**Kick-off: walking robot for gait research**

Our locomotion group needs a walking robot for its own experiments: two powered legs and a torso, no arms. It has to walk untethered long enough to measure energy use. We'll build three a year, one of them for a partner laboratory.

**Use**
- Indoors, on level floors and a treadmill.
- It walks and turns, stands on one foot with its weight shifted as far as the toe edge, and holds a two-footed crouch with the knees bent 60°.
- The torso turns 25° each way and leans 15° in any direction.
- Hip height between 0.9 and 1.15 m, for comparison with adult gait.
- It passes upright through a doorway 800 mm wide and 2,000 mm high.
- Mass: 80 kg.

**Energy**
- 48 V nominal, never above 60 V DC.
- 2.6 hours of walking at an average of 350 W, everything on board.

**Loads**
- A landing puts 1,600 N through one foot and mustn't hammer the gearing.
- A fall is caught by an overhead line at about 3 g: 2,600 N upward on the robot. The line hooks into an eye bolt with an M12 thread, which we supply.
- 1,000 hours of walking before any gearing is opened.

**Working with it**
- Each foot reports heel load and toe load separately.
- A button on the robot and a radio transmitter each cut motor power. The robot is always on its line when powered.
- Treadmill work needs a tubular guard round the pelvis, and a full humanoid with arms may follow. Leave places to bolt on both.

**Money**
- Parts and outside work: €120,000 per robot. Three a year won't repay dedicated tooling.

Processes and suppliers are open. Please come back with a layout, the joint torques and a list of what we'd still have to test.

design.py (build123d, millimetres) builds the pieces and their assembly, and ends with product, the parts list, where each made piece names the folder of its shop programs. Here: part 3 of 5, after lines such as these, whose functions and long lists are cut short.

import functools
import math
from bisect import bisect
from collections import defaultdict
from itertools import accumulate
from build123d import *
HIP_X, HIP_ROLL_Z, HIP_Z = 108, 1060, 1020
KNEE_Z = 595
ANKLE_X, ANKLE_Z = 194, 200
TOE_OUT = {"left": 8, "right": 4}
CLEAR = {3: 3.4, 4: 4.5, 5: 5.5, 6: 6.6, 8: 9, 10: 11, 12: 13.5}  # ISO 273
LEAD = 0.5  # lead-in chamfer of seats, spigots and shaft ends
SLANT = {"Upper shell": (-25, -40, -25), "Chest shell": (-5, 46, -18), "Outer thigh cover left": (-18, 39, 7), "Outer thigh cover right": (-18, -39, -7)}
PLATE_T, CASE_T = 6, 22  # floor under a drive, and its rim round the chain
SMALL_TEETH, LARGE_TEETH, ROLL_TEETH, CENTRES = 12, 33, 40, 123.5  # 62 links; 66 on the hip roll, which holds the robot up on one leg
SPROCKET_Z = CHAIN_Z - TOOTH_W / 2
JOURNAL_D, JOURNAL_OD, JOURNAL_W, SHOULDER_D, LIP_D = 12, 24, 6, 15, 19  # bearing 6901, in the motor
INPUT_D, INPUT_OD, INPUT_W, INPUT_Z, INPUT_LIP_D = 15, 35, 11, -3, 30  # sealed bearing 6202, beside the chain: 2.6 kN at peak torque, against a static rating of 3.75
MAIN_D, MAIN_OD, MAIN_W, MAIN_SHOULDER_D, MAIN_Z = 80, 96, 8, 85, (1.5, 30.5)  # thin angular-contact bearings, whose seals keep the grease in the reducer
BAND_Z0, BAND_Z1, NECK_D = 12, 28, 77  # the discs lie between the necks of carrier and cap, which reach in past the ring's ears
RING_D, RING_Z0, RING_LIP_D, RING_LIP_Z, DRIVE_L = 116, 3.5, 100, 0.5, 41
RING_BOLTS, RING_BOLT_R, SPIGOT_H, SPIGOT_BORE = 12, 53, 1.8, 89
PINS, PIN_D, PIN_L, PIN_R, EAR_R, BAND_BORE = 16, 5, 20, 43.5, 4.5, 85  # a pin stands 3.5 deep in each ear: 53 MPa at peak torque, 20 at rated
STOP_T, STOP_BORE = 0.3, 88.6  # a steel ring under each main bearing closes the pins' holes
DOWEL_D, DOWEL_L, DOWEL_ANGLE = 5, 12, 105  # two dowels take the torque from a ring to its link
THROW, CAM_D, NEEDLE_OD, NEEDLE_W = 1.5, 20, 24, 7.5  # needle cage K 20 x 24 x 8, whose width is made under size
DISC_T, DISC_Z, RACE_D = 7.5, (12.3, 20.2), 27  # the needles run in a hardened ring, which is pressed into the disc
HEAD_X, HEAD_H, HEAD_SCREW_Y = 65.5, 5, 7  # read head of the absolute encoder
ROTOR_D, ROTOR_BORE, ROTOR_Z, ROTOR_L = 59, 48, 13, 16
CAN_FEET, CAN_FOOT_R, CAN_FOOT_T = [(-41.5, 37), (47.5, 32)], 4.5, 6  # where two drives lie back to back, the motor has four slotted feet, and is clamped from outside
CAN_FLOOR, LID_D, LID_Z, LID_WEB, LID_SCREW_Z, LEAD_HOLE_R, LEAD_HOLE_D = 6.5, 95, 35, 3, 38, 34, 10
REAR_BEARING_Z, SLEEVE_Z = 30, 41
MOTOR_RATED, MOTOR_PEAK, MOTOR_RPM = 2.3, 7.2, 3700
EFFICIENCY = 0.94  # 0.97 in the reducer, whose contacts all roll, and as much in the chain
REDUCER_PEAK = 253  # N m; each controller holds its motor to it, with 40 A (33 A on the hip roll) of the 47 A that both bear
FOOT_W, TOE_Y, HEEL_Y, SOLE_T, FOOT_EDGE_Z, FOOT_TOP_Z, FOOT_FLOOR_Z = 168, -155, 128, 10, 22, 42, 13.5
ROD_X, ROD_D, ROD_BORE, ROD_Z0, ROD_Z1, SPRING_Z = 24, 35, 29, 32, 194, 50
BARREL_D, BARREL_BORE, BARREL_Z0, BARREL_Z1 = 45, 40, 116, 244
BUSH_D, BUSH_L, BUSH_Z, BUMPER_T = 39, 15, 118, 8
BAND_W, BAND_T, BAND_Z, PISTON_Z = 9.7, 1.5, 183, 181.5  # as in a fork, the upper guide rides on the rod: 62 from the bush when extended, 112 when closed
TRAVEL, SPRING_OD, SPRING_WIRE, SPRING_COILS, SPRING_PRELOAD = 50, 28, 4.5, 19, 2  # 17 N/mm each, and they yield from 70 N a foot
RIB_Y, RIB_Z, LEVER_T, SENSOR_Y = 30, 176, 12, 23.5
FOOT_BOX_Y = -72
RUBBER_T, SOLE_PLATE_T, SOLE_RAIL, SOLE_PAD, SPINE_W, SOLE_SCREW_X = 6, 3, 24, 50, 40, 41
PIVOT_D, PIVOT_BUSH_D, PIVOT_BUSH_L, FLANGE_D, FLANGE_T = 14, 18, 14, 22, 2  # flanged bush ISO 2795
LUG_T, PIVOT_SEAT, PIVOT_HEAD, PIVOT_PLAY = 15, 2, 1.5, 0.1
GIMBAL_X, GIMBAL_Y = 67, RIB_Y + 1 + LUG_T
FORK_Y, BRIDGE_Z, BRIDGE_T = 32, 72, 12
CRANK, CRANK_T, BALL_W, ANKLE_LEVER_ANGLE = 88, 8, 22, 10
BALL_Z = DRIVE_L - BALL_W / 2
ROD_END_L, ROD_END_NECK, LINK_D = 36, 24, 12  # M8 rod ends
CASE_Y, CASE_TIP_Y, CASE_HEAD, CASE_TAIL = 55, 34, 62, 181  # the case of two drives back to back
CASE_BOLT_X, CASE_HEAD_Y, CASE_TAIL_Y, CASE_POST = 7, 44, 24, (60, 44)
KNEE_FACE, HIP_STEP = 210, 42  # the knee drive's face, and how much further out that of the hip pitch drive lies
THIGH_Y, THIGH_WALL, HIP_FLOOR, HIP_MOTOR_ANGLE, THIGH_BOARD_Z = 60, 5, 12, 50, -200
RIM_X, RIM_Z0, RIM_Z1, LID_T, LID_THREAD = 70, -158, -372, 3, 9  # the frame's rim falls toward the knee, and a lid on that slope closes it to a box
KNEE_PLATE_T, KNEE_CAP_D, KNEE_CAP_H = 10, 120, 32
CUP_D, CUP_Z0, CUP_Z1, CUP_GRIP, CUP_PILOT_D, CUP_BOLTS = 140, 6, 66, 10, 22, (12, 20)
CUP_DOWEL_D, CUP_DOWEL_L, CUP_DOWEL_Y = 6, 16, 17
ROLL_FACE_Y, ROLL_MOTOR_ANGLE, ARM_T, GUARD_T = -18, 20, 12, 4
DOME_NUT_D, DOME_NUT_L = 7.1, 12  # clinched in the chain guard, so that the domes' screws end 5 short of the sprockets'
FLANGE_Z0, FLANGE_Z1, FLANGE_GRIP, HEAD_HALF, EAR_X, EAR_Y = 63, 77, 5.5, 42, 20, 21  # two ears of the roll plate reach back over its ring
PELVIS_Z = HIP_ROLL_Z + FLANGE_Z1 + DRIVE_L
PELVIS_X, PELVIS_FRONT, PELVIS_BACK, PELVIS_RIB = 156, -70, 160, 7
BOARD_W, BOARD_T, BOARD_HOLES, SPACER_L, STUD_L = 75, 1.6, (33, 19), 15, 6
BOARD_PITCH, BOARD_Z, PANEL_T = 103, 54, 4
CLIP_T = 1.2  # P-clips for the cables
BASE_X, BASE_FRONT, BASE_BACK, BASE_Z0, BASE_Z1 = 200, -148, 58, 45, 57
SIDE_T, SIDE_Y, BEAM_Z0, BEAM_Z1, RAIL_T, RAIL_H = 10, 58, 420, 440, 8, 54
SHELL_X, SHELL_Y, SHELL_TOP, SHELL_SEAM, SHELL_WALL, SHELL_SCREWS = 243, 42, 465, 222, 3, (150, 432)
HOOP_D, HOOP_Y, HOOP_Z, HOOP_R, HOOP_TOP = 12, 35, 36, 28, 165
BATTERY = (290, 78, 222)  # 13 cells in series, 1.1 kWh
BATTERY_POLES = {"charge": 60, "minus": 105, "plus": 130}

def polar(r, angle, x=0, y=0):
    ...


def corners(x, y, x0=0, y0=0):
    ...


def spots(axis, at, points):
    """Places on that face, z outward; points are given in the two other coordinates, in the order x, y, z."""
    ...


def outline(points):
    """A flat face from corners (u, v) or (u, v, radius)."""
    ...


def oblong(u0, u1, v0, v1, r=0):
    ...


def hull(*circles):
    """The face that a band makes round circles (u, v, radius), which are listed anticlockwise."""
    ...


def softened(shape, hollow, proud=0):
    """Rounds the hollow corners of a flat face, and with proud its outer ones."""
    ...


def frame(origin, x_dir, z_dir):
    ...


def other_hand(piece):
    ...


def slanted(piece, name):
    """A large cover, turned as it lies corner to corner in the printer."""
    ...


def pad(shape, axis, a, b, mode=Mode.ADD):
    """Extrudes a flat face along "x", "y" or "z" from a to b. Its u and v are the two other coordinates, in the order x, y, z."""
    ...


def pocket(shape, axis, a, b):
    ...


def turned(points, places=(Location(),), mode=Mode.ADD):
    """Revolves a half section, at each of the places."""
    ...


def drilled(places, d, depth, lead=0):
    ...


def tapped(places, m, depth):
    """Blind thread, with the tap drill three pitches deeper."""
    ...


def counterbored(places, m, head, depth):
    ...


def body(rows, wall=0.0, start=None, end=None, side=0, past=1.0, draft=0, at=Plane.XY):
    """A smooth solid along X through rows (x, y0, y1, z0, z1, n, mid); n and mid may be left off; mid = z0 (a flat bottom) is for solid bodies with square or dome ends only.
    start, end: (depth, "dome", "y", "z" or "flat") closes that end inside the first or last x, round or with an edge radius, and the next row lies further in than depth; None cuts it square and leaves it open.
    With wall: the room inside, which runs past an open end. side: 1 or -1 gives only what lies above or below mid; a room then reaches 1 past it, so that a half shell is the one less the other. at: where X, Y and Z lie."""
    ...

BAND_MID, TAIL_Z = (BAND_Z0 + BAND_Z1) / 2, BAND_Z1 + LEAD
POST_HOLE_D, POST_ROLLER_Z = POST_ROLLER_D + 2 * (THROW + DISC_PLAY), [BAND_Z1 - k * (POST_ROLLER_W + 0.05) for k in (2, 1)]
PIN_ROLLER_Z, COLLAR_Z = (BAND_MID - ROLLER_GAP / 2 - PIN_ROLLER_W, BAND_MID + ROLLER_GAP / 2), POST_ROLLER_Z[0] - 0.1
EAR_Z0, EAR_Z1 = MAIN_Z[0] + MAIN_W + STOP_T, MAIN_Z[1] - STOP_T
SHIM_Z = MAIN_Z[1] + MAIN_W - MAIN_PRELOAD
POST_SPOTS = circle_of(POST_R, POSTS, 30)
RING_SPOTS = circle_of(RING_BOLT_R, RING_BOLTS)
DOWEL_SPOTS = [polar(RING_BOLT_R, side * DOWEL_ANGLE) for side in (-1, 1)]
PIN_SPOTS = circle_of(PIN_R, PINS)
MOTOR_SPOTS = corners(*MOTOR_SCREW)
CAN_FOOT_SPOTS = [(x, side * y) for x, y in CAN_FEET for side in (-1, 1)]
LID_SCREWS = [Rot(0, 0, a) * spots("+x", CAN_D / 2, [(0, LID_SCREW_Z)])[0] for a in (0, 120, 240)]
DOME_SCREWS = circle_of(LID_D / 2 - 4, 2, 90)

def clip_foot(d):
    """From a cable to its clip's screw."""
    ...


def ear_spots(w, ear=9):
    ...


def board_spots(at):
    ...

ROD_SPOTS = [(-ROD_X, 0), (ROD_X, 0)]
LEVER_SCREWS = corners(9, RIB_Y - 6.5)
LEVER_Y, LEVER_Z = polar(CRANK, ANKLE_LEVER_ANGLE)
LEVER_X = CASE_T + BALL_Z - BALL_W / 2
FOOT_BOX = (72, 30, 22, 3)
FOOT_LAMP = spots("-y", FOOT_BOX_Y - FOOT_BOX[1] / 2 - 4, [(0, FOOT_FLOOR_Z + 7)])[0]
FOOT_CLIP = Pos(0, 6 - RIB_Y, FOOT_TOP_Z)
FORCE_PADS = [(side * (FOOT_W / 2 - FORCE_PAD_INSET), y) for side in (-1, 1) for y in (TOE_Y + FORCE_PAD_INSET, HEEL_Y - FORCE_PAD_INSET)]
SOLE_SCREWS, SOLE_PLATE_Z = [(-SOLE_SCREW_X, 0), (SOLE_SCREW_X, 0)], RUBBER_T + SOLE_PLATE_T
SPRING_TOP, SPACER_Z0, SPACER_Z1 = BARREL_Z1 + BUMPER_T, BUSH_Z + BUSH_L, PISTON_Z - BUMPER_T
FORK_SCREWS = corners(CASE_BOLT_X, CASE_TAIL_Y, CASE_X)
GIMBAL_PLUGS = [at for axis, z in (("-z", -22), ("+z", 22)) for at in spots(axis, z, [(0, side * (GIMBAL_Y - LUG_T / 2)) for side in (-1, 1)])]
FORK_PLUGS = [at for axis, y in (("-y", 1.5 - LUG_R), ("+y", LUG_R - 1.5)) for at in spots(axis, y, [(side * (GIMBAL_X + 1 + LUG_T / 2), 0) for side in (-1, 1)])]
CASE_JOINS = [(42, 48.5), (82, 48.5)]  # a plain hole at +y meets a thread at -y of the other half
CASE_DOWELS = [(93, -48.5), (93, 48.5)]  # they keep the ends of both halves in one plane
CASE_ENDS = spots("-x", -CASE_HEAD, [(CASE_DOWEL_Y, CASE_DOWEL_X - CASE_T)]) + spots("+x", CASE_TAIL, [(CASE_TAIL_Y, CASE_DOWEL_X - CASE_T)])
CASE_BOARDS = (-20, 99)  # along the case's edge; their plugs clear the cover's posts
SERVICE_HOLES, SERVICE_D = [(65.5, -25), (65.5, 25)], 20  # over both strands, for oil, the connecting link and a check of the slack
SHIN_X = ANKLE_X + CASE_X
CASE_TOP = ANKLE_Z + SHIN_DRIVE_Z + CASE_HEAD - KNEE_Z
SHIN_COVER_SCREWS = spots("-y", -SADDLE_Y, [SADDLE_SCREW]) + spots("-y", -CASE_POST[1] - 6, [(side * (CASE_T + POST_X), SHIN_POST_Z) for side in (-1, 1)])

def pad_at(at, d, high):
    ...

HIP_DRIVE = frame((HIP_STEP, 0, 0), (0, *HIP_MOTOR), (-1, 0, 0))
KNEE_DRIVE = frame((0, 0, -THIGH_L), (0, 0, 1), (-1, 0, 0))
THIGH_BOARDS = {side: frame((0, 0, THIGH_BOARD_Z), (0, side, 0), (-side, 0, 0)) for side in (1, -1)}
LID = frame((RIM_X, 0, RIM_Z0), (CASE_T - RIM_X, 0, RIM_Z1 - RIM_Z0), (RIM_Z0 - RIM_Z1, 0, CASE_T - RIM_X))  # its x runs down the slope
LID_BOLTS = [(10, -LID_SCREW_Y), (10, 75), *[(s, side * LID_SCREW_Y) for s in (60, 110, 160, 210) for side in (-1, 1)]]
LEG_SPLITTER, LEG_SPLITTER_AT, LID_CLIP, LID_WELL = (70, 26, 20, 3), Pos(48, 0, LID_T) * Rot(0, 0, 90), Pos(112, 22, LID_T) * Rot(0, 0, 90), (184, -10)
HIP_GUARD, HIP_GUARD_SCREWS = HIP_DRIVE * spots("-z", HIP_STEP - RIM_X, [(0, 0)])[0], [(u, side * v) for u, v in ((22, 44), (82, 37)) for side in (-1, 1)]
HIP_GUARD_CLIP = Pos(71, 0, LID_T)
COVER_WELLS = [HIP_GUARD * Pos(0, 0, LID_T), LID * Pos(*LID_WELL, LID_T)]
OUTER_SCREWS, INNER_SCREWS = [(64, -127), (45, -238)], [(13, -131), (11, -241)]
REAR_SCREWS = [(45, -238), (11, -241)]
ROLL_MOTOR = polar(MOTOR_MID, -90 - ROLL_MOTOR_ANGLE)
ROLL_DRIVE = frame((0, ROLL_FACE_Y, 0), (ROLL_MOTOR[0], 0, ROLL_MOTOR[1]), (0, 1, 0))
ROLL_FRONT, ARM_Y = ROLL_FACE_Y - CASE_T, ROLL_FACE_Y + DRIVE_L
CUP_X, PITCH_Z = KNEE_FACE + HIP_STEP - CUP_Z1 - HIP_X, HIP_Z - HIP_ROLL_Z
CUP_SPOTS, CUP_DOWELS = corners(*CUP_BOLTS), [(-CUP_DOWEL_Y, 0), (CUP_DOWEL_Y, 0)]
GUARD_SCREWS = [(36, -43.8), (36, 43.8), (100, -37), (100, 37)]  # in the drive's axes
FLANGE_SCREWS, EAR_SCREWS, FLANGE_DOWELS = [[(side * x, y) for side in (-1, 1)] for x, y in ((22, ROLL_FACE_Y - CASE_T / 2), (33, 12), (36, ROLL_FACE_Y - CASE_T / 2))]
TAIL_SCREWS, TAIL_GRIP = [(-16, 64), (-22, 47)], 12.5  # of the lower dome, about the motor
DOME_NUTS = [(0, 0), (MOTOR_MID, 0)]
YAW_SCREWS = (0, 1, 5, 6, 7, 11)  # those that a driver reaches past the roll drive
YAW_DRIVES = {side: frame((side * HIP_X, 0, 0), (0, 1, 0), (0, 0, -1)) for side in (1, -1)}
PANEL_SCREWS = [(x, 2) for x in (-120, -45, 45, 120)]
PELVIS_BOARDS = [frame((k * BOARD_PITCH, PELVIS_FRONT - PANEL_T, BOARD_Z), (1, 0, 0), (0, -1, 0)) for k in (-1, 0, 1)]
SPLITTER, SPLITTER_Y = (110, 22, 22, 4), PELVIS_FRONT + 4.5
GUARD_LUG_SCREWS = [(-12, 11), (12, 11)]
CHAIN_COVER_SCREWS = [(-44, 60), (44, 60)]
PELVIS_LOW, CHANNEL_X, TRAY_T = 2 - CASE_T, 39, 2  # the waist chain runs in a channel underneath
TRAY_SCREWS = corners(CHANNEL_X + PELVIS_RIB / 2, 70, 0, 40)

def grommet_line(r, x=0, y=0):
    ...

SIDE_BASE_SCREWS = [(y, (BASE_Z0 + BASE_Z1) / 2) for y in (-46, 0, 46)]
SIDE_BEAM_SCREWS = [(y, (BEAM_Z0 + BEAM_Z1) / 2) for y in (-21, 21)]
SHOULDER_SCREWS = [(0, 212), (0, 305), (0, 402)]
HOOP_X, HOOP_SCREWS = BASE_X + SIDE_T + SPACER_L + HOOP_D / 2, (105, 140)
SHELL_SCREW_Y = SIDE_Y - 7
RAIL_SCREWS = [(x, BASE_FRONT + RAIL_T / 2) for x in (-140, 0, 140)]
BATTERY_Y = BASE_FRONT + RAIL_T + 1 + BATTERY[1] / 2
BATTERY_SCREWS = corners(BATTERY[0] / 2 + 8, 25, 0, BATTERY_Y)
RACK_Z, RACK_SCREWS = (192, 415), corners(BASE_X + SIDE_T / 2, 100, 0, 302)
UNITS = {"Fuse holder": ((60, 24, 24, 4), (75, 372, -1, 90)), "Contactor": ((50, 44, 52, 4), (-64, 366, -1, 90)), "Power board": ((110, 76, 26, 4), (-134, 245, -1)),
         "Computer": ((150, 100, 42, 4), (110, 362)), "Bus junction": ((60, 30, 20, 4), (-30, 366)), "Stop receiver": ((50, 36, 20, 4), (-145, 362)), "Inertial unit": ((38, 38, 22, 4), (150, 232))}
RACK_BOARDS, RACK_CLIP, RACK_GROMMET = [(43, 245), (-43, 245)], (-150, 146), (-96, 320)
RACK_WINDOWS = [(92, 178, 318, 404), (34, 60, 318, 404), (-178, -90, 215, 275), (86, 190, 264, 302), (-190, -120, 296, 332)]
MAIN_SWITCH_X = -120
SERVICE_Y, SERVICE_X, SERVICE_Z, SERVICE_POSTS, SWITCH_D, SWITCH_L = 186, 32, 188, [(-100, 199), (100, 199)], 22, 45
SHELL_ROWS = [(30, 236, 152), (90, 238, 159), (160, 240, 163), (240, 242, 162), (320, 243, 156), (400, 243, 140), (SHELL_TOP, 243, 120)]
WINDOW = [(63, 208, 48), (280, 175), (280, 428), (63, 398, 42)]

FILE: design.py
def make_torso_rail():
    x, top = BASE_X - 10, BASE_Z1 + RAIL_H
    with BuildPart() as part:
        pad(oblong(-x, x, BASE_Z1, top, 3), "y", BASE_FRONT, BASE_FRONT + RAIL_T)
        for side in (-1, 1):
            for points, deep in (([(x - 5, BASE_Z1 + 8), (x - 5, top - 5), (x - 30, top - 5)], RAIL_T), ([(x - 16, BASE_Z1 + 5), (x - 42, top - 5), (x - 42, BASE_Z1 + 5)], 5), ([(10, BASE_Z1 + 5), (130, BASE_Z1 + 5), (130, top - 5), (10, top - 5)], 5)):
                pocket(outline([(side * u, v, 3.5) for u, v in points]), "y", BASE_FRONT, BASE_FRONT + deep)
        tapped(spots("-z", BASE_Z1, RAIL_SCREWS), 4, 10)
    return part.part


def make_torso_side():
    x1 = BASE_X + SIDE_T
    with BuildPart() as part:
        pad(oblong(-SIDE_Y, SIDE_Y, BASE_Z0, BEAM_Z1, 4), "x", BASE_X, x1)
        pocket(oblong(-28, 28, 66, 188, 9), "x", BASE_X, x1)
        for side in (-1, 1):
            for z0, z1 in ((200, 295), (310, 410)):
                pocket(oblong(*sorted((side * 13, side * 45)), z0, z1, 9), "x", BASE_X, x1)
        drilled(spots("+x", x1, SIDE_BASE_SCREWS + SIDE_BEAM_SCREWS + SHOULDER_SCREWS), CLEAR[6], SIDE_T)
        drilled(spots("+x", x1, [(side * SHELL_SCREW_Y, z) for side in (-1, 1) for z in SHELL_SCREWS]), 4, SIDE_T)  # M4
        drilled(spots("+x", x1, [(side * HOOP_Y, z) for side in (-1, 1) for z in HOOP_SCREWS]), 3, SIDE_T)  # M3
        tapped([at for axis, y in (("+y", SIDE_Y), ("-y", -SIDE_Y)) for at in spots(axis, y, RACK_SCREWS[2:])], 4, 9)
    return part.part


def make_torso_beam():
    with BuildPart() as part:
        pad(oblong(-BASE_X, BASE_X, -27, 27), "z", BEAM_Z0, BEAM_Z1)
        for side in (-1, 1):
            pocket(oblong(*sorted((side * 22, side * 178)), -20, 20, 7), "z", BEAM_Z0, BEAM_Z1 - 3)
            tapped(spots("+x" if side > 0 else "-x", side * BASE_X, SIDE_BEAM_SCREWS), 6, 12)
        drilled(spots("+z", BEAM_Z1, [(0, 0)]), 12, BEAM_Z1 - BEAM_Z0)  # M12 for the lifting eye
        drilled(spots("+z", BEAM_Z1, [(MAIN_SWITCH_X, 0)]), 16.5, 3)  # a 16 mm panel switch
    return part.part


def make_shoulder_mount():
    """The lugs that take the arms of the full humanoid."""
    x0, y, outer = BASE_X + SIDE_T, 12, 258
    edge = [(x0, 185), (x0 + 28, 185, 4), (260, 232, 20), (260, 280, 12), (x0 + 22, 286, 8), (x0 + 22, 322, 8), (outer, 336, 8), (outer, 420, 14), (x0 + 28, 432, 4), (x0, 432)]
    with BuildPart() as part:
        pad(outline(edge), "y", -y, y)
        for z0, z1 in ((222, 270), (345, 392)):
            pocket(oblong(x0 + 5, x0 + 29, z0, z1, 7), "y", -y, y)
        for d, places in ((12, [(248, 266), (243, 416)]), (6.6, [(252, 243), (247, 374)])):
            drilled(spots("-y", -y, places), d, 2 * y)
        tapped(spots("-x", x0, SHOULDER_SCREWS), 6, 12)
        drilled(spots("+x", outer, [(0, 395)]), 14, 6)
    return part.part

def make_torso_hoop():
    x, z = HOOP_X, HOOP_Z
    with BuildPart() as part:
        with BuildLine(Plane.XZ) as path:
            FilletPolyline((-x, HOOP_TOP), (-x, z), (x, z), (x, HOOP_TOP), radius=HOOP_R)
        with BuildSketch(Plane((-x, 0, HOOP_TOP))):
            Circle(HOOP_D / 2)
            Circle(HOOP_D / 2 - 1.5, mode=Mode.SUBTRACT)
        sweep(path=path.line)
        drilled([at for axis, side in (("+x", 1), ("-x", -1)) for at in spots(axis, side * (x + HOOP_D / 2), [(0, h) for h in HOOP_SCREWS])], CLEAR[3], HOOP_D)
    return part.part


def rack_place(x, z, side=1, turn=0):
    """On the rack's back (1) or front (-1), with y up until it is turned."""
    return frame((x, SIDE_Y + PANEL_T * (side > 0), z), (-side, 0, 0), (0, side, 0)) * Rot(0, 0, turn)


def make_rack_plate():
    """Carries the electronics behind the waist drives; flat, and seen from behind: its y is up"""
    x, (clip_x, clip_z) = BASE_X + SIDE_T, RACK_CLIP
    flat = lambda places: spots("+z", PANEL_T, [(-at.position.X, at.position.Z) for at in places])
    with BuildPart() as part:
        pad(softened(oblong(-x, x, *RACK_Z) + oblong(-clip_x - 24, -clip_x + 12, clip_z - 9, RACK_Z[1]), 6, 6), "z", 0, PANEL_T)
        drilled(spots("+z", PANEL_T, RACK_SCREWS), CLEAR[4], PANEL_T)
        drilled(spots("+z", PANEL_T, SERVICE_POSTS), CLEAR[5], PANEL_T)
        for (w, _, _, m), spot in UNITS.values():
            drilled(flat([rack_place(*spot) * Pos(*p) for p in ear_spots(w)]), m, PANEL_T)  # M4
        drilled(flat([rack_place(*RACK_CLIP, -1) * Pos(clip_foot(16), 0)]), 3, PANEL_T)  # M3
        for spot in RACK_BOARDS:
            drilled(flat(board_spots(rack_place(*spot))), 3, PANEL_T)  # M3
        for x0, x1, z0, z1 in RACK_WINDOWS + [(u - 22, u + 22, v - 45, v + 45) for u, v in RACK_BOARDS]:
            pocket(oblong(-x1, -x0, z0, z1, 8), "z", 0, PANEL_T)
        pocket(grommet_line(6.5).moved(Pos(-RACK_GROMMET[0], RACK_GROMMET[1]) * Rot(0, 0, 90)), "z", 0, PANEL_T)
    return part.part


def make_service_post():
    high = SERVICE_Y - SIDE_Y - PANEL_T
    with BuildPart() as part:
        turned([(0, 0), (LINK_D / 2, 0, LEAD), (LINK_D / 2, high, LEAD), (0, high)])
        tapped(spots("-z", 0, [(0, 0)]) + spots("+z", high, [(0, 0)]), 5, 11)
    return part.part


def make_service_panel():
    """Flat: its y is up"""
    left, right = SERVICE_POSTS
    with BuildPart() as part:
        pad(hull((*left, 8), (-SERVICE_X, SERVICE_Z, 22), (SERVICE_X, SERVICE_Z, 22), (*right, 8)), "z", 0, PANEL_T)
        drilled(spots("+z", PANEL_T, SERVICE_POSTS), CLEAR[5], PANEL_T)
        drilled(spots("+z", PANEL_T, [(-SERVICE_X, SERVICE_Z), (SERVICE_X, SERVICE_Z)]), SWITCH_D + 0.3, PANEL_T)  # IEC 60947-5-1
    return part.part


def make_battery():
    w, d, high = BATTERY
    with BuildPart() as part:
        pad(oblong(-w / 2, w / 2, -d / 2, d / 2, 6), "z", 0, high)
        pad(oblong(-w / 2 - 15, w / 2 + 15, -33, 33, 3), "z", 0, 4)
        pad(oblong(BATTERY_POLES["minus"] - 10, BATTERY_POLES["plus"] + 10, -10, 10, 2), "z", high, high + 10)  # keyed sockets
        pad(oblong(BATTERY_POLES["charge"] - 10, BATTERY_POLES["charge"] + 10, -6, 6, 2), "z", high, high + 10)
        drilled(spots("+z", 4, [(u, v - BATTERY_Y) for u, v in BATTERY_SCREWS]), CLEAR[5], 4)
    return part.part


def make_lifting_eye():
    with BuildPart() as part:
        turned([(0, -20), (6, -20, 1), (6, 0), (15, 0), (13, 9), (0, 9)])
        with Locations(Pos(0, 0, 26) * Rot(90, 0, 0)):
            Torus(21 - 0.5, 5.5)
    return part.part


def panel_body():
    """The half section of what stands behind the service panel: a thread, and the terminals."""
    return [(0, -SWITCH_L), (10, -SWITCH_L), (10, -14), (SWITCH_D / 2, -14), (SWITCH_D / 2, 0)]


def make_stop_button():
    with BuildPart() as part:
        turned([*panel_body(), (15, 0), (15, 12, 1), (9, 12), (9, 20), (20, 20), (20, 31, 4), (0, 31)])
    return part.part


def make_charging_socket():
    with BuildPart() as part:
        turned([*panel_body(), (15, 0), (15, 3), (12, 3), (12, 14, 0.5), (9, 14), (9, 2), (0, 2)])
        pad(oblong(-1.5, 1.5, 7, 10), "z", 2, 13)  # key
    return part.part


def make_main_switch():
    with BuildPart() as part:
        turned([(0, -34), (8, -34), (8, 0), (10, 0), (10, 5, 1), (0, 5)])
        pad(oblong(-8, 8, -2, 2, 1), "z", 5, 15)
    return part.part


@functools.cache
def shell_body(wall=0, closed_below=False):
    """The torso's skin, or with wall the room so far inside it; it opens toward +y."""
    rows = [(z, -x, x, -10, deep, 2.8, 0) for z, x, deep in SHELL_ROWS]
    return body(rows, wall, start=(42, "flat") if closed_below else None, end=(32, "flat"), side=1, past=5, at=Plane((0, -SHELL_Y, 0), x_dir=(0, 0, 1), z_dir=(0, -1, 0)))


def shell_band(z0, z1, closed_below=False):
    """The shell between two heights, less the windows, with its bosses on the torso's sides."""
    z = next(z for z in SHELL_SCREWS if z0 < z < z1)
    add(shell_body(0, closed_below))
    add(shell_body(SHELL_WALL, closed_below), mode=Mode.SUBTRACT)
    pad(oblong(-300, 300, z0, z1), "y", -300, 0, Mode.INTERSECT)
    for side, axis in ((1, "+x"), (-1, "-x")):
        pocket(outline([(side * p[0], *p[1:]) for p in WINDOW]), "y", -300, 0)
        place, reach = spots(axis, side * (BASE_X + SIDE_T), [(-SHELL_SCREW_Y, z)])[0], SHELL_X - BASE_X - SIDE_T - 3 * (z < SHELL_SEAM)
        pad_at(place, 14, reach - 2)
        counterbored([place * Pos(0, 0, reach + 5)], 4, reach + 1, reach + 5)


def make_upper_shell():
    """Front and back alike. To fit the printer, each shell is printed in parts and bonded"""
    with BuildPart() as part:
        shell_band(SHELL_SEAM, SHELL_TOP + 1)
    return slanted(part.part, "Upper shell")


@functools.cache
def make_chest_shell():
    with BuildPart() as part:
        shell_band(0, SHELL_SEAM)
        with BuildSketch(Plane.XZ):
            with BuildLine():
                ThreePointArc((-250, 128), (0, BASE_Z0), (250, 128))
                Polyline((250, 128), (250, 0), (-250, 0), (-250, 128))
            make_face()
        extrude(amount=300, mode=Mode.SUBTRACT)
    return slanted(part.part, "Chest shell")


@functools.cache
def make_back_shell_left():
    """Seen from the front"""
    with BuildPart() as part:
        shell_band(0, SHELL_SEAM, True)
        pocket(oblong(-105, 105, -132, 0, 20), "z", 0, 60)  # the waist's rods and lever
        drilled(spots("-y", -SERVICE_Y - 30, [(SERVICE_X, SERVICE_Z)]), 48, 30)  # for the stop button or the charging socket
        split(bisect_by=Plane.YZ)
    return part.part


def make_back_shell_right():
    return other_hand(make_back_shell_left())


@functools.cache
def make_torso_panel_left():
    lap = 7
    with BuildPart() as part:
        add(shell_body(SHELL_WALL + 0.1))
        add(shell_body(SHELL_WALL + 0.1 + 2), mode=Mode.SUBTRACT)
        (u0, v0, r0), (u1, v1), (u2, v2), (u3, v3, r3) = WINDOW
        pad(outline([(u0 - lap, v0 - lap, r0), (u1, v1 - lap), (u2, v2 + 1), (u3 - lap, v3 + lap, r3)]), "y", -300, -SHELL_Y - 1, Mode.INTERSECT)
    return part.part


def make_torso_panel_right():
    return other_hand(make_torso_panel_left())


# ======== Assembly: every copy's place and body, and the order in which they go together
PLACES, BODIES = defaultdict(list), defaultdict(list)
JOINS, JOINTS, COUPLES, LOOPS, DRIVES, CABLES, ORDER, SCREWS = [], [], [], [], [], [], [], {}
UP, DOWN = (0, 0, 1), (0, 0, -1)


def xyz(v):
    return [round(c, 4) + 0.0 for c in Vector(v)]


def point(at, *p):
    return xyz((at * Pos(*p)).position)


def heading(at, way):
    return xyz((at * Pos(*way)).position - at.position)


def copy(piece, at, body):
    PLACES[piece].append(at * Rot(*SLANT[piece]).inverse() if piece in SLANT else at)
    BODIES[body].append(name := f"{piece}-{len(PLACES[piece])}")
    return name


def step(steps, names, at=None, way=UP, travel=60):
    steps.append({"put": list(names)} | ({"from": heading(at, way), "travel": travel} if at and steps else {}))
    return names


def put(steps, piece, at, body, way=UP, travel=60):
    """One copy, which comes in from way (in its own axes)."""
    return step(steps, [copy(piece, at, body)], at, way, travel)[0]


def group(name):
    """A list of steps that is built aside, and goes in later as "@name"."""
    return {"group": name, "steps": []}


def fit(steps, aside, at=None, way=UP, travel=60):
    ORDER.append(aside)
    step(steps, ["@" + aside["group"]], at, way, travel)


def screws(steps, m, length, places, body, standard="ISO4762", well=2):
    piece = f"{'Cap' if standard == 'ISO4762' else 'Button'} screw M{m}x{length}"
    SCREWS[piece] = (standard, m, length)
    ways = defaultdict(list)
    for at in places:
        ways[tuple(heading(at, UP))].append((copy(piece, at, body), at))
    return [name for same in ways.values() for name in step(steps, [name for name, _ in same], same[0][1], UP, length + well)]


def bearing(steps, piece, at, inner, outer, way):
    return step(steps, [copy(piece + " inner ring", at, inner), copy(piece + " outer ring", at, outer)], at, way, 45)


def hinge(name, on, moves, at, way=UP, span=None, **more):
    JOINTS.append({"name": name, "type": "hinge", "on": on, "moves": moves, "at": xyz(at.position), "axis": heading(at, way)} | ({"range": list(span)} if span else {}) | more)


def drive(steps, name, at, fixed, output, joint, turn=0, keys=DOWEL_SPOTS, wheel="Large sprocket", chain="Chain", motor_turn=0, footed=False):
    """Builds a reducer and a motor, and bolts them to the plate of the body fixed. The ring belongs to output, on the hinge joint (listed before), and stands turned by turn."""
    shaft, rotor, motor = name + " eccentric", name + " rotor", at * Pos(CENTRES, 0) * Rot(0, 0, motor_turn)
    axis = next(j for j in JOINTS if j["name"] == joint)
    sense = round(Vector(axis["axis"]).dot(Plane(at).z_dir)) * (1 if axis["moves"] == output else -1)
    at_ring, at_shaft = at * Rot(0, 0, turn), at * Rot(0, 0, PINS * turn)
    ring, cap, reducer, spindle, lid, unit = [group(f"{name} {what}") for what in ("ring", "cap", "reducer", "spindle", "motor lid", "motor")]
    # Reducer
    housing = put(ring["steps"], "Ring housing", at_ring, output)
    for k in range(PINS):
        spoke = at_ring * Rot(0, 0, 360 * k / PINS)
        for z in PIN_ROLLER_Z:
            put(ring["steps"], "Ring roller", spoke * Pos(PIN_R, 0, z), output, (-1, 0, 0), 20)
    pins = step(ring["steps"], [copy("Ring pin", at_ring * Pos(*p, BAND_MID), output) for p in PIN_SPOTS], at, UP, 30)
    track = put(ring["steps"], "Encoder ring", at, output, DOWN, 10)
    dowels(ring["steps"], "Ring dowel", [at_ring * Pos(*p, DRIVE_L) for p in keys], DOWEL_L, housing, output)
    carrier = put(reducer["steps"], "Carrier", at, fixed)
    low = bearing(reducer["steps"], "Input bearing", at * Pos(0, 0, INPUT_Z), shaft, fixed, DOWN)
    posts = step(reducer["steps"], [copy("Carrier pin", at * Pos(*p), fixed) for p in POST_SPOTS], at, UP, 20)
    followers = [step(reducer["steps"], [copy("Carrier roller", at * Pos(*p, z), fixed) for p in POST_SPOTS], at, UP, 25) for z in POST_ROLLER_Z]
    first = bearing(reducer["steps"], "Main bearing", at * Pos(0, 0, MAIN_Z[0]), fixed, output, UP)
    put(reducer["steps"], "Pin stop ring", at * Pos(0, 0, EAR_Z0 - STOP_T), output, UP, 25)
    fit(reducer["steps"], ring, at, UP, 45)
    for k, z in enumerate(DISC_Z):
        place, body = at * Pos(*polar(THROW, PINS * turn + 180 * k), z) * Rot(0, 0, 180 * k), f"{name} disc {k + 1}"
        lined = group(f"{body} with race")
        lobes = put(lined["steps"], "Cycloid disc", place, body)
        JOINS.append([put(lined["steps"], "Needle race", place, body, UP, 10), lobes, "press"])
        fit(reducer["steps"], lined, place, UP, 40)
        put(reducer["steps"], "Needle cage", place * Pos(0, 0, (DISC_T - NEEDLE_W) / 2), body, UP, 40)
        if not k:
            eccentric = put(reducer["steps"], "Eccentric shaft", at_shaft, shaft, UP, 65)
            hinge(shaft, fixed, shaft, at * Pos(0, 0, BAND_Z0))
        hinge(body, shaft, body, place * Pos(0, 0, DISC_T / 2))
        if not k:
            COUPLES.append({"follows": shaft, "drive": joint, "ratio": sense * PINS, "between": [lobes, housing]})
        COUPLES.append({"follows": body, "drive": shaft, "ratio": -1, "between": [lobes, followers[k][0]]})
    top = put(cap["steps"], "Carrier cap", at, fixed)
    high = bearing(cap["steps"], "Tail bearing", at * Pos(0, 0, TAIL_Z), shaft, fixed, DOWN)
    put(reducer["steps"], "Pin stop ring", at * Pos(0, 0, EAR_Z1), output, UP, 15)
    second = bearing(reducer["steps"], "Main bearing", at * Pos(0, 0, MAIN_Z[1]), fixed, output, UP)
    # The cap is tried without its shim, with six screws tight on a setting plate; the end play that is left gives the shim's thickness
    put(reducer["steps"], "Preload shim", at * Pos(0, 0, SHIM_Z), fixed, UP, 12)
    fit(reducer["steps"], cap, at, UP, 20)
    # Motor
    spindle_shaft = put(spindle["steps"], "Motor shaft", motor, rotor)
    magnets = put(spindle["steps"], "Motor rotor", motor, rotor, UP, 25)
    magnet = put(spindle["steps"], "Encoder magnet", motor * Pos(0, 0, REAR_BEARING_Z + JOURNAL_W - LEAD - 2), rotor, UP, 5)
    rear = bearing(spindle["steps"], "Shaft bearing", motor * Pos(0, 0, REAR_BEARING_Z), rotor, fixed, UP)
    can = put(unit["steps"], "Footed motor can" if footed else "Motor can", motor, fixed)
    front = bearing(unit["steps"], "Shaft bearing", motor * Pos(0, 0, CAN_FLOOR - JOURNAL_W), rotor, fixed, UP)
    stator = put(unit["steps"], "Motor stator", motor, fixed, UP, 40)
    fit(unit["steps"], spindle, motor, UP, 65)
    cover = put(lid["steps"], "Motor lid", motor, fixed)
    sensor = put(lid["steps"], "Motor encoder", motor, fixed, UP, 8)
    fit(unit["steps"], lid, motor, UP, 15)
    screws(unit["steps"], 3, 6, [motor * place for place in LID_SCREWS], fixed, "ISO7380")
    hinge(rotor, fixed, rotor, motor * Pos(0, 0, ROTOR_Z))
    # On the plate; the reducer is packed with grease, every screw goes in with medium threadlocker, and the sprockets' squares with retaining compound
    back = at * Pos(0, 0, -PLATE_T)
    motor_screws = [motor * Pos(*p, CAN_FOOT_T) for p in CAN_FOOT_SPOTS] if footed else [back * Pos(CENTRES, 0) * s for s in spots("-z", 0, MOTOR_SPOTS)]
    put(steps, "Encoder read head", at, fixed, UP, 10)
    screws(steps, 3, 10, [back * s for s in spots("-z", 0, [(HEAD_X, -HEAD_SCREW_Y), (HEAD_X, HEAD_SCREW_Y)])], fixed)
    fit(steps, reducer, at, UP, 30)
    screws(steps, 6, 45, [back * s for s in spots("-z", 0, POST_SPOTS)], fixed)
    fit(steps, unit, at, UP, 30)
    screws(steps, 4, 12, motor_screws[2:], fixed)
    large, small = step(steps, [copy(wheel, at_shaft, shaft), copy("Small sprocket", motor, rotor)], at, DOWN, 15)
    for place, body in ((at, shaft), (motor, rotor)):
        screws(steps, 6, 12, [place * spots("-z", SPROCKET_Z, [(0, 0)])[0]], body, "ISO7380")
    steps.append({"put": [belt := copy(chain, at, fixed)], "in_place": "wound"})
    screws(steps, 4, 12, motor_screws[:2], fixed)  # the chain is tensioned, and all four are tightened
    COUPLES.append({"follows": rotor, "drive": shaft, "between": [small, large], "belt": belt})
    JOINS.extend([*both, "glue"] for both in ((track, housing), (stator, can), (magnets, spindle_shaft), (magnet, spindle_shaft), (sensor, cover), (large, eccentric), (small, spindle_shaft)))
    JOINS.extend([piece, seat, "press"] for pieces, seat in (([*posts, low[1], first[0]], carrier), (high[1:], top), ([*pins, first[1], second[1]], housing), (low[:1], eccentric),
                                                             ([front[0], rear[0]], spindle_shaft), (front[1:], can)) for piece in pieces)
    return [stator, magnets]


def ring_screws(steps, at, grip, length, body, which=range(0, RING_BOLTS, 2)):
    """M5 screws through grip of a link into the ring of the drive at."""
    return screws(steps, 5, length, [at * Pos(*RING_SPOTS[k], DRIVE_L + grip) for k in which], body)


LEVER_RATIO = (CASE_T + BALL_Z) / CRANK  # of the roll axes of ankle and waist


def mirrored(at, side):
    """A place on the left (side 1) taken over to the right (-1); its own y turns round."""
    if side > 0:
        return at
    plane = Plane(at)
    return frame(*[(-v.X, v.Y, v.Z) for v in (plane.origin, plane.x_dir, plane.z_dir)])


def driven(joint, motor, drives=1, lever=1, teeth=LARGE_TEETH, **more):
    """One drive, or a pair that works two axes together through a lever."""
    ratio = PINS * teeth / SMALL_TEETH
    rated, peak = MOTOR_RATED * ratio * EFFICIENCY, min(MOTOR_PEAK * ratio * EFFICIENCY, REDUCER_PEAK)
    DRIVES.append({"joint": joint, "by": motor, "rated": int(rated * drives * lever), "peak": int(peak * drives * lever), "speed": int(6 * MOTOR_RPM / ratio / lever), "brake": False} | more)


def standoffs(steps, places, body):
    step(steps, [copy("Standoff", place, body) for place in places], places[0], UP, STUD_L + 2)


def controllers(steps, at, body, layers=(True,)):
    """Boards one above the other, each held by the standoffs of the next; a layer that is False has standoffs only."""
    z, boards = 0, []
    for board in layers:
        standoffs(steps, board_spots(at * Pos(0, 0, z)), body)
        z += SPACER_L
        if board:
            put(steps, "Controller board", at * Pos(0, 0, z), body, UP, 5)
            boards.append(at * Pos(0, 0, z))
            z += BOARD_T
    screws(steps, 3, 6, board_spots(at * Pos(0, 0, z)), body)
    return boards


def bushes(steps, places, owner, body):
    for at in places:
        JOINS.append([put(steps, "Pivot bush", at, body, UP, LUG_T + 2), owner, "press"])


def pivots(steps, places, body):
    for at in places:
        put(steps, "Pivot pin", at, body, UP, 22)
        screws(steps, 8, 30, [at * Pos(0, 0, FLANGE_T + PIVOT_PLAY + PIVOT_HEAD)], body, "ISO7380")


def clip(steps, d, at, body, length):
    put(steps, f"Cable clip {d}", at, body, UP, 5)
    screws(steps, 3, length, [at * Pos(clip_foot(d), 0, 2 * CLIP_T)], body, "ISO7380")
    return at


def dowels(steps, piece, places, length, owner, body):
    """Each goes half way into its owner, from the face at that place."""
    JOINS.extend([put(steps, piece, at * Pos(0, 0, -length / 2), body, UP, length / 2 + 2), owner, "glue"] for at in places)


def drive_pair(steps, name, at, along, tip, fixed, posts):
    """Two case halves with their drives and cranks; the motors are clamped from outside, so the chains are tensioned with the case shut. at lies between them on the reducers' axis, along points to the motors, tip is the way of the cranks."""
    halves = {}
    for side, hand in ((1, "A"), (-1, "B")):
        place, half, crank = at * frame((side * CASE_T, 0, 0), along, (side, 0, 0)), group(f"{name} half {hand}"), f"{name} crank {hand}"
        plane, way = Plane(place), Vector(heading(at, tip))
        turn = math.degrees(math.atan2(way.dot(plane.y_dir), way.dot(plane.x_dir)))
        case = put(half["steps"], "Drive case", place, fixed)
        seats = CASE_ENDS[:1 + posts] + (spots("-z", -CASE_T, CASE_DOWELS) if side > 0 else [])
        dowels(half["steps"], "Case dowel", [place * seat for seat in seats], DOWEL_L, case, fixed)
        for end in (-1, 1) if posts else ():
            if (place * Pos(0, end, 0)).position.Y < place.position.Y:  # on the front only
                spot = place * Pos(CASE_POST[0], end * CASE_POST[1])
                put(half["steps"], "Cover post", spot, fixed, UP, 10)
                screws(half["steps"], 4, 12, [spot * spots("-z", -PLATE_T, [(0, 0)])[0]], fixed)
        hinge(crank, fixed, crank, place * Pos(0, 0, BAND_Z0), (0, 0, side))
        halves[side] = (place, turn, crank, drive(half["steps"], f"{name} {hand}", place, fixed, crank, crank, turn, footed=True))
        JOINS.extend([plug, case, "snap"] for plug in step(half["steps"], [copy("Service plug", place * Pos(*p), fixed) for p in SERVICE_HOLES], place, UP, 10))
        fit(steps, half, place, UP, 20)
    for place, turn, crank, _ in halves.values():
        screws(steps, 5, 20, [place * Pos(*p, -10) for p in CASE_JOINS], fixed)
    for place, turn, crank, _ in halves.values():
        put(steps, "Crank", place * Rot(0, 0, turn), crank, UP, 10)
        screws(steps, 5, 16, [place * Rot(0, 0, turn) * Pos(*p, DRIVE_L + CRANK_T) for p in RING_SPOTS[1::2]], crank, "ISO7380")
    return halves


def push_rods(steps, name, piece, halves, lever, lever_body):
    """From each crank to its end of the lever, whose axis passes through the place lever."""
    for side, (place, turn, crank, _) in halves.items():
        top, out, body = place * Rot(0, 0, turn) * Pos(CRANK, 0, BALL_Z), Plane(place).z_dir, f"{name} rod {crank[-1]}"
        low = frame(point(lever, side * (LEVER_X + BALL_W / 2), 0, 0), Plane(top).x_dir, out)
        along, aside = (top.position - low.position).normalized(), group(body + " with its ends")
        square = out - along * out.dot(along)
        put(aside["steps"], piece, frame(low.position, square, along), body)
        for ball, way, owner in ((top, -along, crank), (low, along, lever_body)):
            put(aside["steps"], "Lock nut", frame(ball.position + way * ROD_END_NECK, square, -way), body, UP, 6)
            eye = frame(ball.position, way, square)
            step(aside["steps"], [copy("Rod end", eye, body), copy("Rod end ball", ball, owner)], eye, (-1, 0, 0), 20)
        fit(steps, aside, lever, (0, 1, 0), 40)
        screws(steps, 8, 40, [top * Pos(0, 0, BALL_W / 2 + CRANK_T)], crank)
        put(steps, "Crank nut", top * spots("-z", -BALL_W / 2, [(0, 0)])[0], crank, UP, 11)
        screws(steps, 8, 35, [low * Pos(0, 0, BALL_W / 2)], lever_body)
        JOINTS.append({"name": body, "type": "ball", "on": crank, "moves": body, "at": xyz(top.position), "axis": xyz(along)})
        LOOPS.append({"type": "ball", "between": [body, lever_body], "at": xyz(low.position), "axis": xyz(along)})


def bought_unit(steps, piece, size, at, body, length):
    put(steps, piece, at, body, UP, 10)
    screws(steps, size[3], length, [at * Pos(*p, size[3]) for p in ear_spots(size[0])], body)


def spring_unit(hand, at):
    """Foot, rods, springs, housing and gimbal; at is on the floor under the ankle."""
    foot, housing, gimbal, slide = f"{hand} foot", f"{hand} spring housing", f"{hand} gimbal", f"{hand} spring"
    unit, ring = group(f"{hand} ankle unit"), group(f"{hand} gimbal with bushes")
    steps, middle = unit["steps"], at * Pos(0, 0, ANKLE_Z)
    barrel, lid = put(steps, "Spring housing", at, housing), group(f"{hand} ankle lever with bumpers")
    for k, (x, y) in enumerate(ROD_SPOTS):  # bushes, bands and barrels are greased
        bush, _, lower = [put(steps, piece, at * Pos(x, y, z), housing, UP, BARREL_Z1 - z + 2) for piece, z in (("Slide bush", BUSH_Z), ("Bush spacer", SPACER_Z0), ("Bumper", SPACER_Z1))]
        JOINS.append([bush, barrel, "press"])
        piston = group(f"{hand} rod {k + 1} with band")
        rod = put(piston["steps"], "Guide rod", at * Pos(x, y), foot)
        piston["steps"].append({"put": [copy("Guide band", at * Pos(x, y, BAND_Z + 0.05), foot)], "in_place": "wound"})
        fit(steps, piston, at, UP, BARREL_Z1)
    step(steps, [copy("Travel sensor", at * Pos(0, SENSOR_Y), housing), copy("Travel sensor rod", at * Pos(0, SENSOR_Y), foot)], at, DOWN, 12)
    plate = put(steps, "Foot plate", at, foot, DOWN, 20)
    screws(steps, 10, 25, [at * s for s in spots("-z", SOLE_T + 11, ROD_SPOTS)], foot)
    box = at * Pos(0, FOOT_BOX_Y, FOOT_FLOOR_Z)
    step(steps, [copy("Foot sensor box", box, foot), copy("Foot sensor lamp", at * FOOT_LAMP, foot)], box, UP, 10)
    screws(steps, 3, 6, [box * Pos(*p, FOOT_BOX[3]) for p in ear_spots(FOOT_BOX[0])], foot)
    clip(steps, 3, at * FOOT_CLIP, foot, 6)
    JOINS.extend([film, plate, "glue"] for film in step(steps, [copy("Force sensor", at * Pos(*p), foot) for p in FORCE_PADS], at, DOWN, 5))
    tread = group(f"{hand} sole with plate")
    JOINS.append([put(tread["steps"], "Sole plate", at * Pos(0, 0, RUBBER_T), foot), put(tread["steps"], "Sole", at, foot, DOWN, 10), "glue"])
    fit(steps, tread, at, DOWN, 10)
    screws(steps, 5, 12, [at * s for s in spots("-z", RUBBER_T, SOLE_SCREWS)], foot, "ISO7380")
    roll_pins = [middle * s for s in spots("-y", -GIMBAL_Y, [(0, 0)]) + spots("+y", GIMBAL_Y, [(0, 0)])]
    bushes(ring["steps"], roll_pins, put(ring["steps"], "Ankle gimbal", middle, gimbal), gimbal)
    screws(ring["steps"], 3, 5, [middle * place for place in GIMBAL_PLUGS], gimbal, "ISO7380")
    fit(steps, ring, at, UP, 80)
    pivots(steps, roll_pins, housing)
    for x, y in ROD_SPOTS:
        spring = put(steps, "Ankle spring", at * Pos(x, y, SPRING_Z), housing, UP, BARREL_Z1)
        SPRINGS.append({"copy": spring, "from": [foot, point(at, x, y, SPRING_Z)], "to": [housing, point(at, x, y, SPRING_TOP)]})
    lever = put(lid["steps"], "Ankle lever", at, housing)
    for x, y in ROD_SPOTS:
        JOINS.append([upper := put(lid["steps"], "Bumper", at * Pos(x, y, BARREL_Z1), housing, DOWN, 12), lever, "glue"])
    fit(steps, lid, at, UP, 30)
    screws(steps, 6, 25, [at * s for s in spots("+z", BARREL_Z1 + LEVER_T, LEVER_SCREWS)], housing, "ISO7380")
    JOINTS.append({"name": slide, "type": "slide", "on": housing, "moves": foot, "at": point(at, 0, 0, (BUSH_Z + ROD_Z1) / 2), "axis": [0, 0, 1], "range": [0, TRAVEL]})
    STOPS.extend([{"joint": slide, "at": 0, "between": [rod, lower]}, {"joint": slide, "at": TRAVEL, "between": [rod, upper]}])
    return unit

def leg(side, hand):
    hip = Pos(side * HIP_X, 0, HIP_ROLL_Z) * Rot(0, 0, side * TOE_OUT[hand])
    under = lambda x, z: hip * Pos(side * (x - HIP_X), 0, z - HIP_ROLL_Z)
    top, knee, ankle = under(KNEE_FACE, HIP_Z), under(SHIN_X, KNEE_Z), under(ANKLE_X, ANKLE_Z)
    on = lambda origin, places: [origin * mirrored(at, side) for at in places]
    swap = Rot(0, 0, 90 - 90 * side)  # a piece that is alike front and back is turned round for the right leg
    yoke, arm, thigh, shin, gimbal, housing = [f"{hand} {n}" for n in ("hip yoke", "hip arm", "thigh", "shin", "gimbal", "spring housing")]
    yaw, roll, pitch, bend = [f"{hand} {n}" for n in ("hip yaw", "hip roll", "hip pitch", "knee")]
    hinge(yaw, "pelvis", yoke, hip * Pos(0, 0, FLANGE_Z1 + 20), (0, 0, side), (-15 - TOE_OUT[hand], 30 - TOE_OUT[hand]))
    hinge(roll, yoke, arm, hip, (0, -side, 0), (-20, 30))  # past 15 degrees inward the other leg has to be out of the way
    hinge(pitch, arm, thigh, top * Pos(side * 20, 0), (-1, 0, 0), (-30, 80))
    hinge(bend, thigh, shin, knee, (1, 0, 0), (0, 80))
    hinge(f"{hand} ankle pitch", shin, gimbal, ankle, (-1, 0, 0), (-20, 45))
    hinge(f"{hand} ankle roll", gimbal, housing, ankle, (0, -side, 0), (-20, 20))
    yaw_at = Pos(0, 0, PELVIS_Z) * YAW_DRIVES[side]
    driven(yaw, drive(MAIN, yaw, yaw_at, "pelvis", yoke, yaw, -side * TOE_OUT[hand]))
    # Hip yoke with the roll drive
    aside, roll_at = group(f"{hand} hip"), on(hip, [ROLL_DRIVE])[0]
    steps = aside["steps"]
    dowels(steps, "Flange dowel", on(hip, spots("+z", FLANGE_Z0, FLANGE_DOWELS)), CUP_DOWEL_L, put(steps, f"Roll plate {hand}", hip, yoke), yoke)
    put(steps, "Yaw flange", hip, yoke, UP, 10)
    for length, places in ((20, FLANGE_SCREWS), (16, EAR_SCREWS)):
        screws(steps, 8, length, on(hip, spots("+z", FLANGE_Z0 + FLANGE_GRIP, places)), yoke)
    driven(roll, drive(steps, roll, roll_at, yoke, arm, roll, wheel="Roll sprocket", chain="Roll chain"), teeth=ROLL_TEETH)
    fit(MAIN, aside, hip, DOWN, 20)
    screws(MAIN, 5, 25, on(hip, spots("-z", FLANGE_Z0, [polar(RING_BOLT_R, 90 + 30 * k) for k in YAW_SCREWS])), yoke)
    guard = roll_at * spots("-z", -CASE_T, [(0, 0)])[0]
    shut = group(f"{hand} chain guard with standoffs")
    sheet = put(shut["steps"], "Chain guard", guard, yoke)
    JOINS.extend([put(shut["steps"], "Dome standoff", guard * Pos(*p), yoke, DOWN, DOME_NUT_L + 2), sheet, "press"] for p in DOME_NUTS)
    fit(MAIN, shut, guard, UP, 20)
    screws(MAIN, 3, 10, [guard * Pos(*p, GUARD_T) for p in GUARD_SCREWS], yoke, "ISO7380")
    # Shin with the ankle drives, and the foot
    lower = group(f"{hand} lower leg")
    steps, middle = lower["steps"], knee * Pos(0, 0, CASE_TOP - CASE_HEAD)
    halves = drive_pair(steps, f"{hand} ankle", middle, DOWN, (0, LEVER_Y, LEVER_Z), shin, True)
    driven(f"{hand} ankle pitch", halves[1][3], 2, **{"with": f"{hand} ankle roll"})
    driven(f"{hand} ankle roll", halves[-1][3], 2, LEVER_RATIO, **{"with": f"{hand} ankle pitch"})
    put(steps, "Knee bracket", knee * swap, shin, UP, 10)
    screws(steps, 6, 20, on(knee, spots("+z", CASE_TOP + 11, corners(CASE_BOLT_X, CASE_HEAD_Y))), shin)
    fork, pitch_pins = group(f"{hand} fork with bushes"), [ankle * s for s in spots("-x", -GIMBAL_X - 1 - LUG_T, [(0, 0)]) + spots("+x", GIMBAL_X + 1 + LUG_T, [(0, 0)])]
    bushes(fork["steps"], pitch_pins, put(fork["steps"], "Ankle fork", ankle * swap, shin), shin)
    screws(fork["steps"], 3, 5, [ankle * place for place in FORK_PLUGS], shin, "ISO7380")
    fit(steps, fork, ankle, DOWN, 10)
    screws(steps, 6, 16, on(ankle, spots("-z", BRIDGE_Z + 6, FORK_SCREWS)), shin)
    shin_boards = [controllers(steps, middle * frame((0, -CASE_Y, -u), way, (0, -1, 0)), shin)[0] for u, way in zip(CASE_BOARDS, (DOWN, UP))]
    fit(steps, spring_unit(hand, under(ANKLE_X, 0)), ankle, DOWN, 90)
    pivots(steps, pitch_pins, gimbal)
    push_rods(steps, f"{hand} ankle", "Ankle push rod", halves, ankle * Pos(0, LEVER_Y, LEVER_Z), housing)
    # Thigh with the hip pitch and knee drives
    whole = group(f"{hand} leg")
    steps, (hip_at, knee_at), inward = whole["steps"], on(top, [HIP_DRIVE, KNEE_DRIVE]), (-side, 0, 0)
    put(steps, f"Thigh frame {hand}", top, thigh)
    driven(pitch, drive(steps, pitch, hip_at, thigh, arm, pitch, side * HIP_MOTOR_ANGLE, ()))  # the cup has all twelve screws, and no dowels
    driven(bend, drive(steps, bend, knee_at, thigh, shin, bend, motor_turn=180))  # its leads leave where the cover has room
    thigh_boards = controllers(steps, top * THIGH_BOARDS[side], thigh, (True, True))
    shield, slope = on(top, [HIP_GUARD, LID])
    put(steps, "Hip chain guard", shield, thigh, UP, 10)
    screws(steps, 3, 8, [shield * Pos(*p, LID_T) for p in HIP_GUARD_SCREWS], thigh, "ISO7380")
    put(steps, "Thigh lid", slope if side > 0 else slope * Pos(0, 0, LID_T) * Rot(180, 0, 0), thigh, (0, 0, side), 10)
    screws(steps, 4, 10, on(top, [LID * Pos(*p, LID_T) for p in LID_BOLTS]), thigh, "ISO7380")
    bought_unit(steps, "Leg splitter", LEG_SPLITTER, slope * LEG_SPLITTER_AT, thigh, 6)
    clips = {d: clip(steps, d, top * mirrored(at, side), thigh, 6) for d, at in ((13, HIP_GUARD * HIP_GUARD_CLIP), (9, LID * LID_CLIP))}
    cup = hip_at * Rot(0, 0, side * HIP_MOTOR_ANGLE)
    seat = put(steps, "Hip cup", cup, arm, UP, 60)
    ring_screws(steps, cup, CUP_GRIP, 20, arm, range(RING_BOLTS))
    dowels(steps, "Cup dowel", [cup * Pos(z, y, CUP_Z1) for y, z in CUP_DOWELS], CUP_DOWEL_L, seat, arm)
    lid = hip_at * Pos(CENTRES, 0, DRIVE_L)
    put(steps, "Hip motor dome", lid, thigh, UP, 50)
    screws(steps, 3, 10, [lid * Pos(*p, 4) for p in DOME_SCREWS], thigh, "ISO7380")
    put(steps, f"Hip arm {hand}", hip, arm, inward, 20)
    screws(steps, 8, 20, on(hip, spots("-x", CUP_X - 9, [(y, PITCH_Z + z) for y, z in CUP_SPOTS])), arm)
    fit(steps, lower, knee, inward, 20)
    ring_screws(steps, knee_at, KNEE_PLATE_T, 20, shin)
    cap = knee_at * Pos(0, 0, DRIVE_L + KNEE_PLATE_T)
    put(steps, "Knee cap", cap, shin, UP, 20)
    screws(steps, 4, 25, [cap * Pos(0, 0, 17)], shin, "ISO7380")
    put(steps, f"Inner thigh cover {hand}", top, thigh, inward, 80)
    outer = group(f"{hand} outer cover with bands")
    cover = put(outer["steps"], f"Outer thigh cover {hand}", top, thigh)
    JOINS.extend([put(outer["steps"], f"{end} band {hand}", top, thigh, inward, 50), cover, "glue"] for end in ("Hip", "Knee"))
    fit(steps, outer, top, (side, 0, 0), 40)
    screws(steps, 3, 6, on(top, spots("-y", -THIGH_Y - 2, OUTER_SCREWS + INNER_SCREWS) + spots("+y", THIGH_Y + 2, REAR_SCREWS)), thigh, "ISO7380")
    screws(steps, 3, 8, on(top, [at * Pos(0, 0, 4) for at in COVER_WELLS]), thigh, "ISO7380", 60)
    put(steps, f"Shin cover {hand}", knee, shin, (0, -1, 0), 130)
    screws(steps, 3, 10, on(knee, [at * Pos(0, 0, 4) for at in SHIN_COVER_SCREWS]), shin, "ISO7380")
    fit(MAIN, whole, hip, (0, 1, 0), 15)
    ring_screws(MAIN, roll_at, ARM_T, 20, arm)
    for piece, spot, grip, length in ((f"Lower hip dome {hand}", (side * ROLL_MOTOR[0], ROLL_MOTOR[1]), 31, 30), ("Upper hip dome", (0, 0), 36, 35)):
        at = hip * frame((spot[0], ROLL_FRONT - GUARD_T, spot[1]), (1, 0, 0), (0, -1, 0))
        put(MAIN, piece, at, yoke, UP, 75)
        screws(MAIN, 4, length, [at * Pos(0, 0, grip)], yoke, "ISO7380")
        if spot != (0, 0):
            screws(MAIN, 3, 16, [at * Pos(side * u, v, TAIL_GRIP) for u, v in TAIL_SCREWS], yoke, "ISO7380")
    return dict(side=side, hand=hand, hip=hip, top=top, knee=knee, ankle=ankle, yaw_at=yaw_at, roll_at=roll_at, hip_at=hip_at, knee_at=knee_at, halves=halves, shin_boards=shin_boards, thigh_boards=thigh_boards, clips=clips)


def tray_clip(side):
    """Under a rear screw of the chain tray."""
    x, y = TRAY_SCREWS[-1]
    return frame((side * (x - clip_foot(13)), y, PELVIS_LOW - TRAY_T), (side, 0, 0), DOWN)


def pelvis_fittings(at):
    for side in (1, -1):
        cover = at * Pos(side * HIP_X, 0, CASE_T)
        put(MAIN, "Chain cover", cover, "pelvis", UP, 10)
        screws(MAIN, 3, 10, [cover * Pos(*p, 4) for p in CHAIN_COVER_SCREWS], "pelvis", "ISO7380", 20)
        lug = at * Rot(0, 0, 90 - 90 * side) * Pos(PELVIS_X, 0)
        put(MAIN, "Guard lug", lug, "pelvis", (1, 0, 0), 10)
        screws(MAIN, 5, 16, [lug * s for s in spots("+x", 8, GUARD_LUG_SCREWS)], "pelvis")
    put(MAIN, "Chain tray", at * Pos(0, 0, PELVIS_LOW - TRAY_T), "pelvis", DOWN, 10)
    screws(MAIN, 3, 8, [at * s for s in spots("-z", PELVIS_LOW - TRAY_T, TRAY_SCREWS[::2])], "pelvis", "ISO7380")
    for side in (1, -1):
        clip(MAIN, 13, at * tray_clip(side), "pelvis", 12)
    bought_unit(MAIN, "Splitter", SPLITTER, at * spots("-z", PELVIS_LOW, [(0, SPLITTER_Y)])[0], "pelvis", 10)
    panel = at * frame((0, PELVIS_FRONT, 0), (1, 0, 0), (0, -1, 0))
    put(MAIN, "Board panel", panel, "pelvis", UP, 10)
    screws(MAIN, 4, 10, [panel * Pos(*p, PANEL_T) for p in PANEL_SCREWS], "pelvis")
    return [controllers(MAIN, at * place, "pelvis", (k != 1, True)) for k, place in enumerate(PELVIS_BOARDS)]
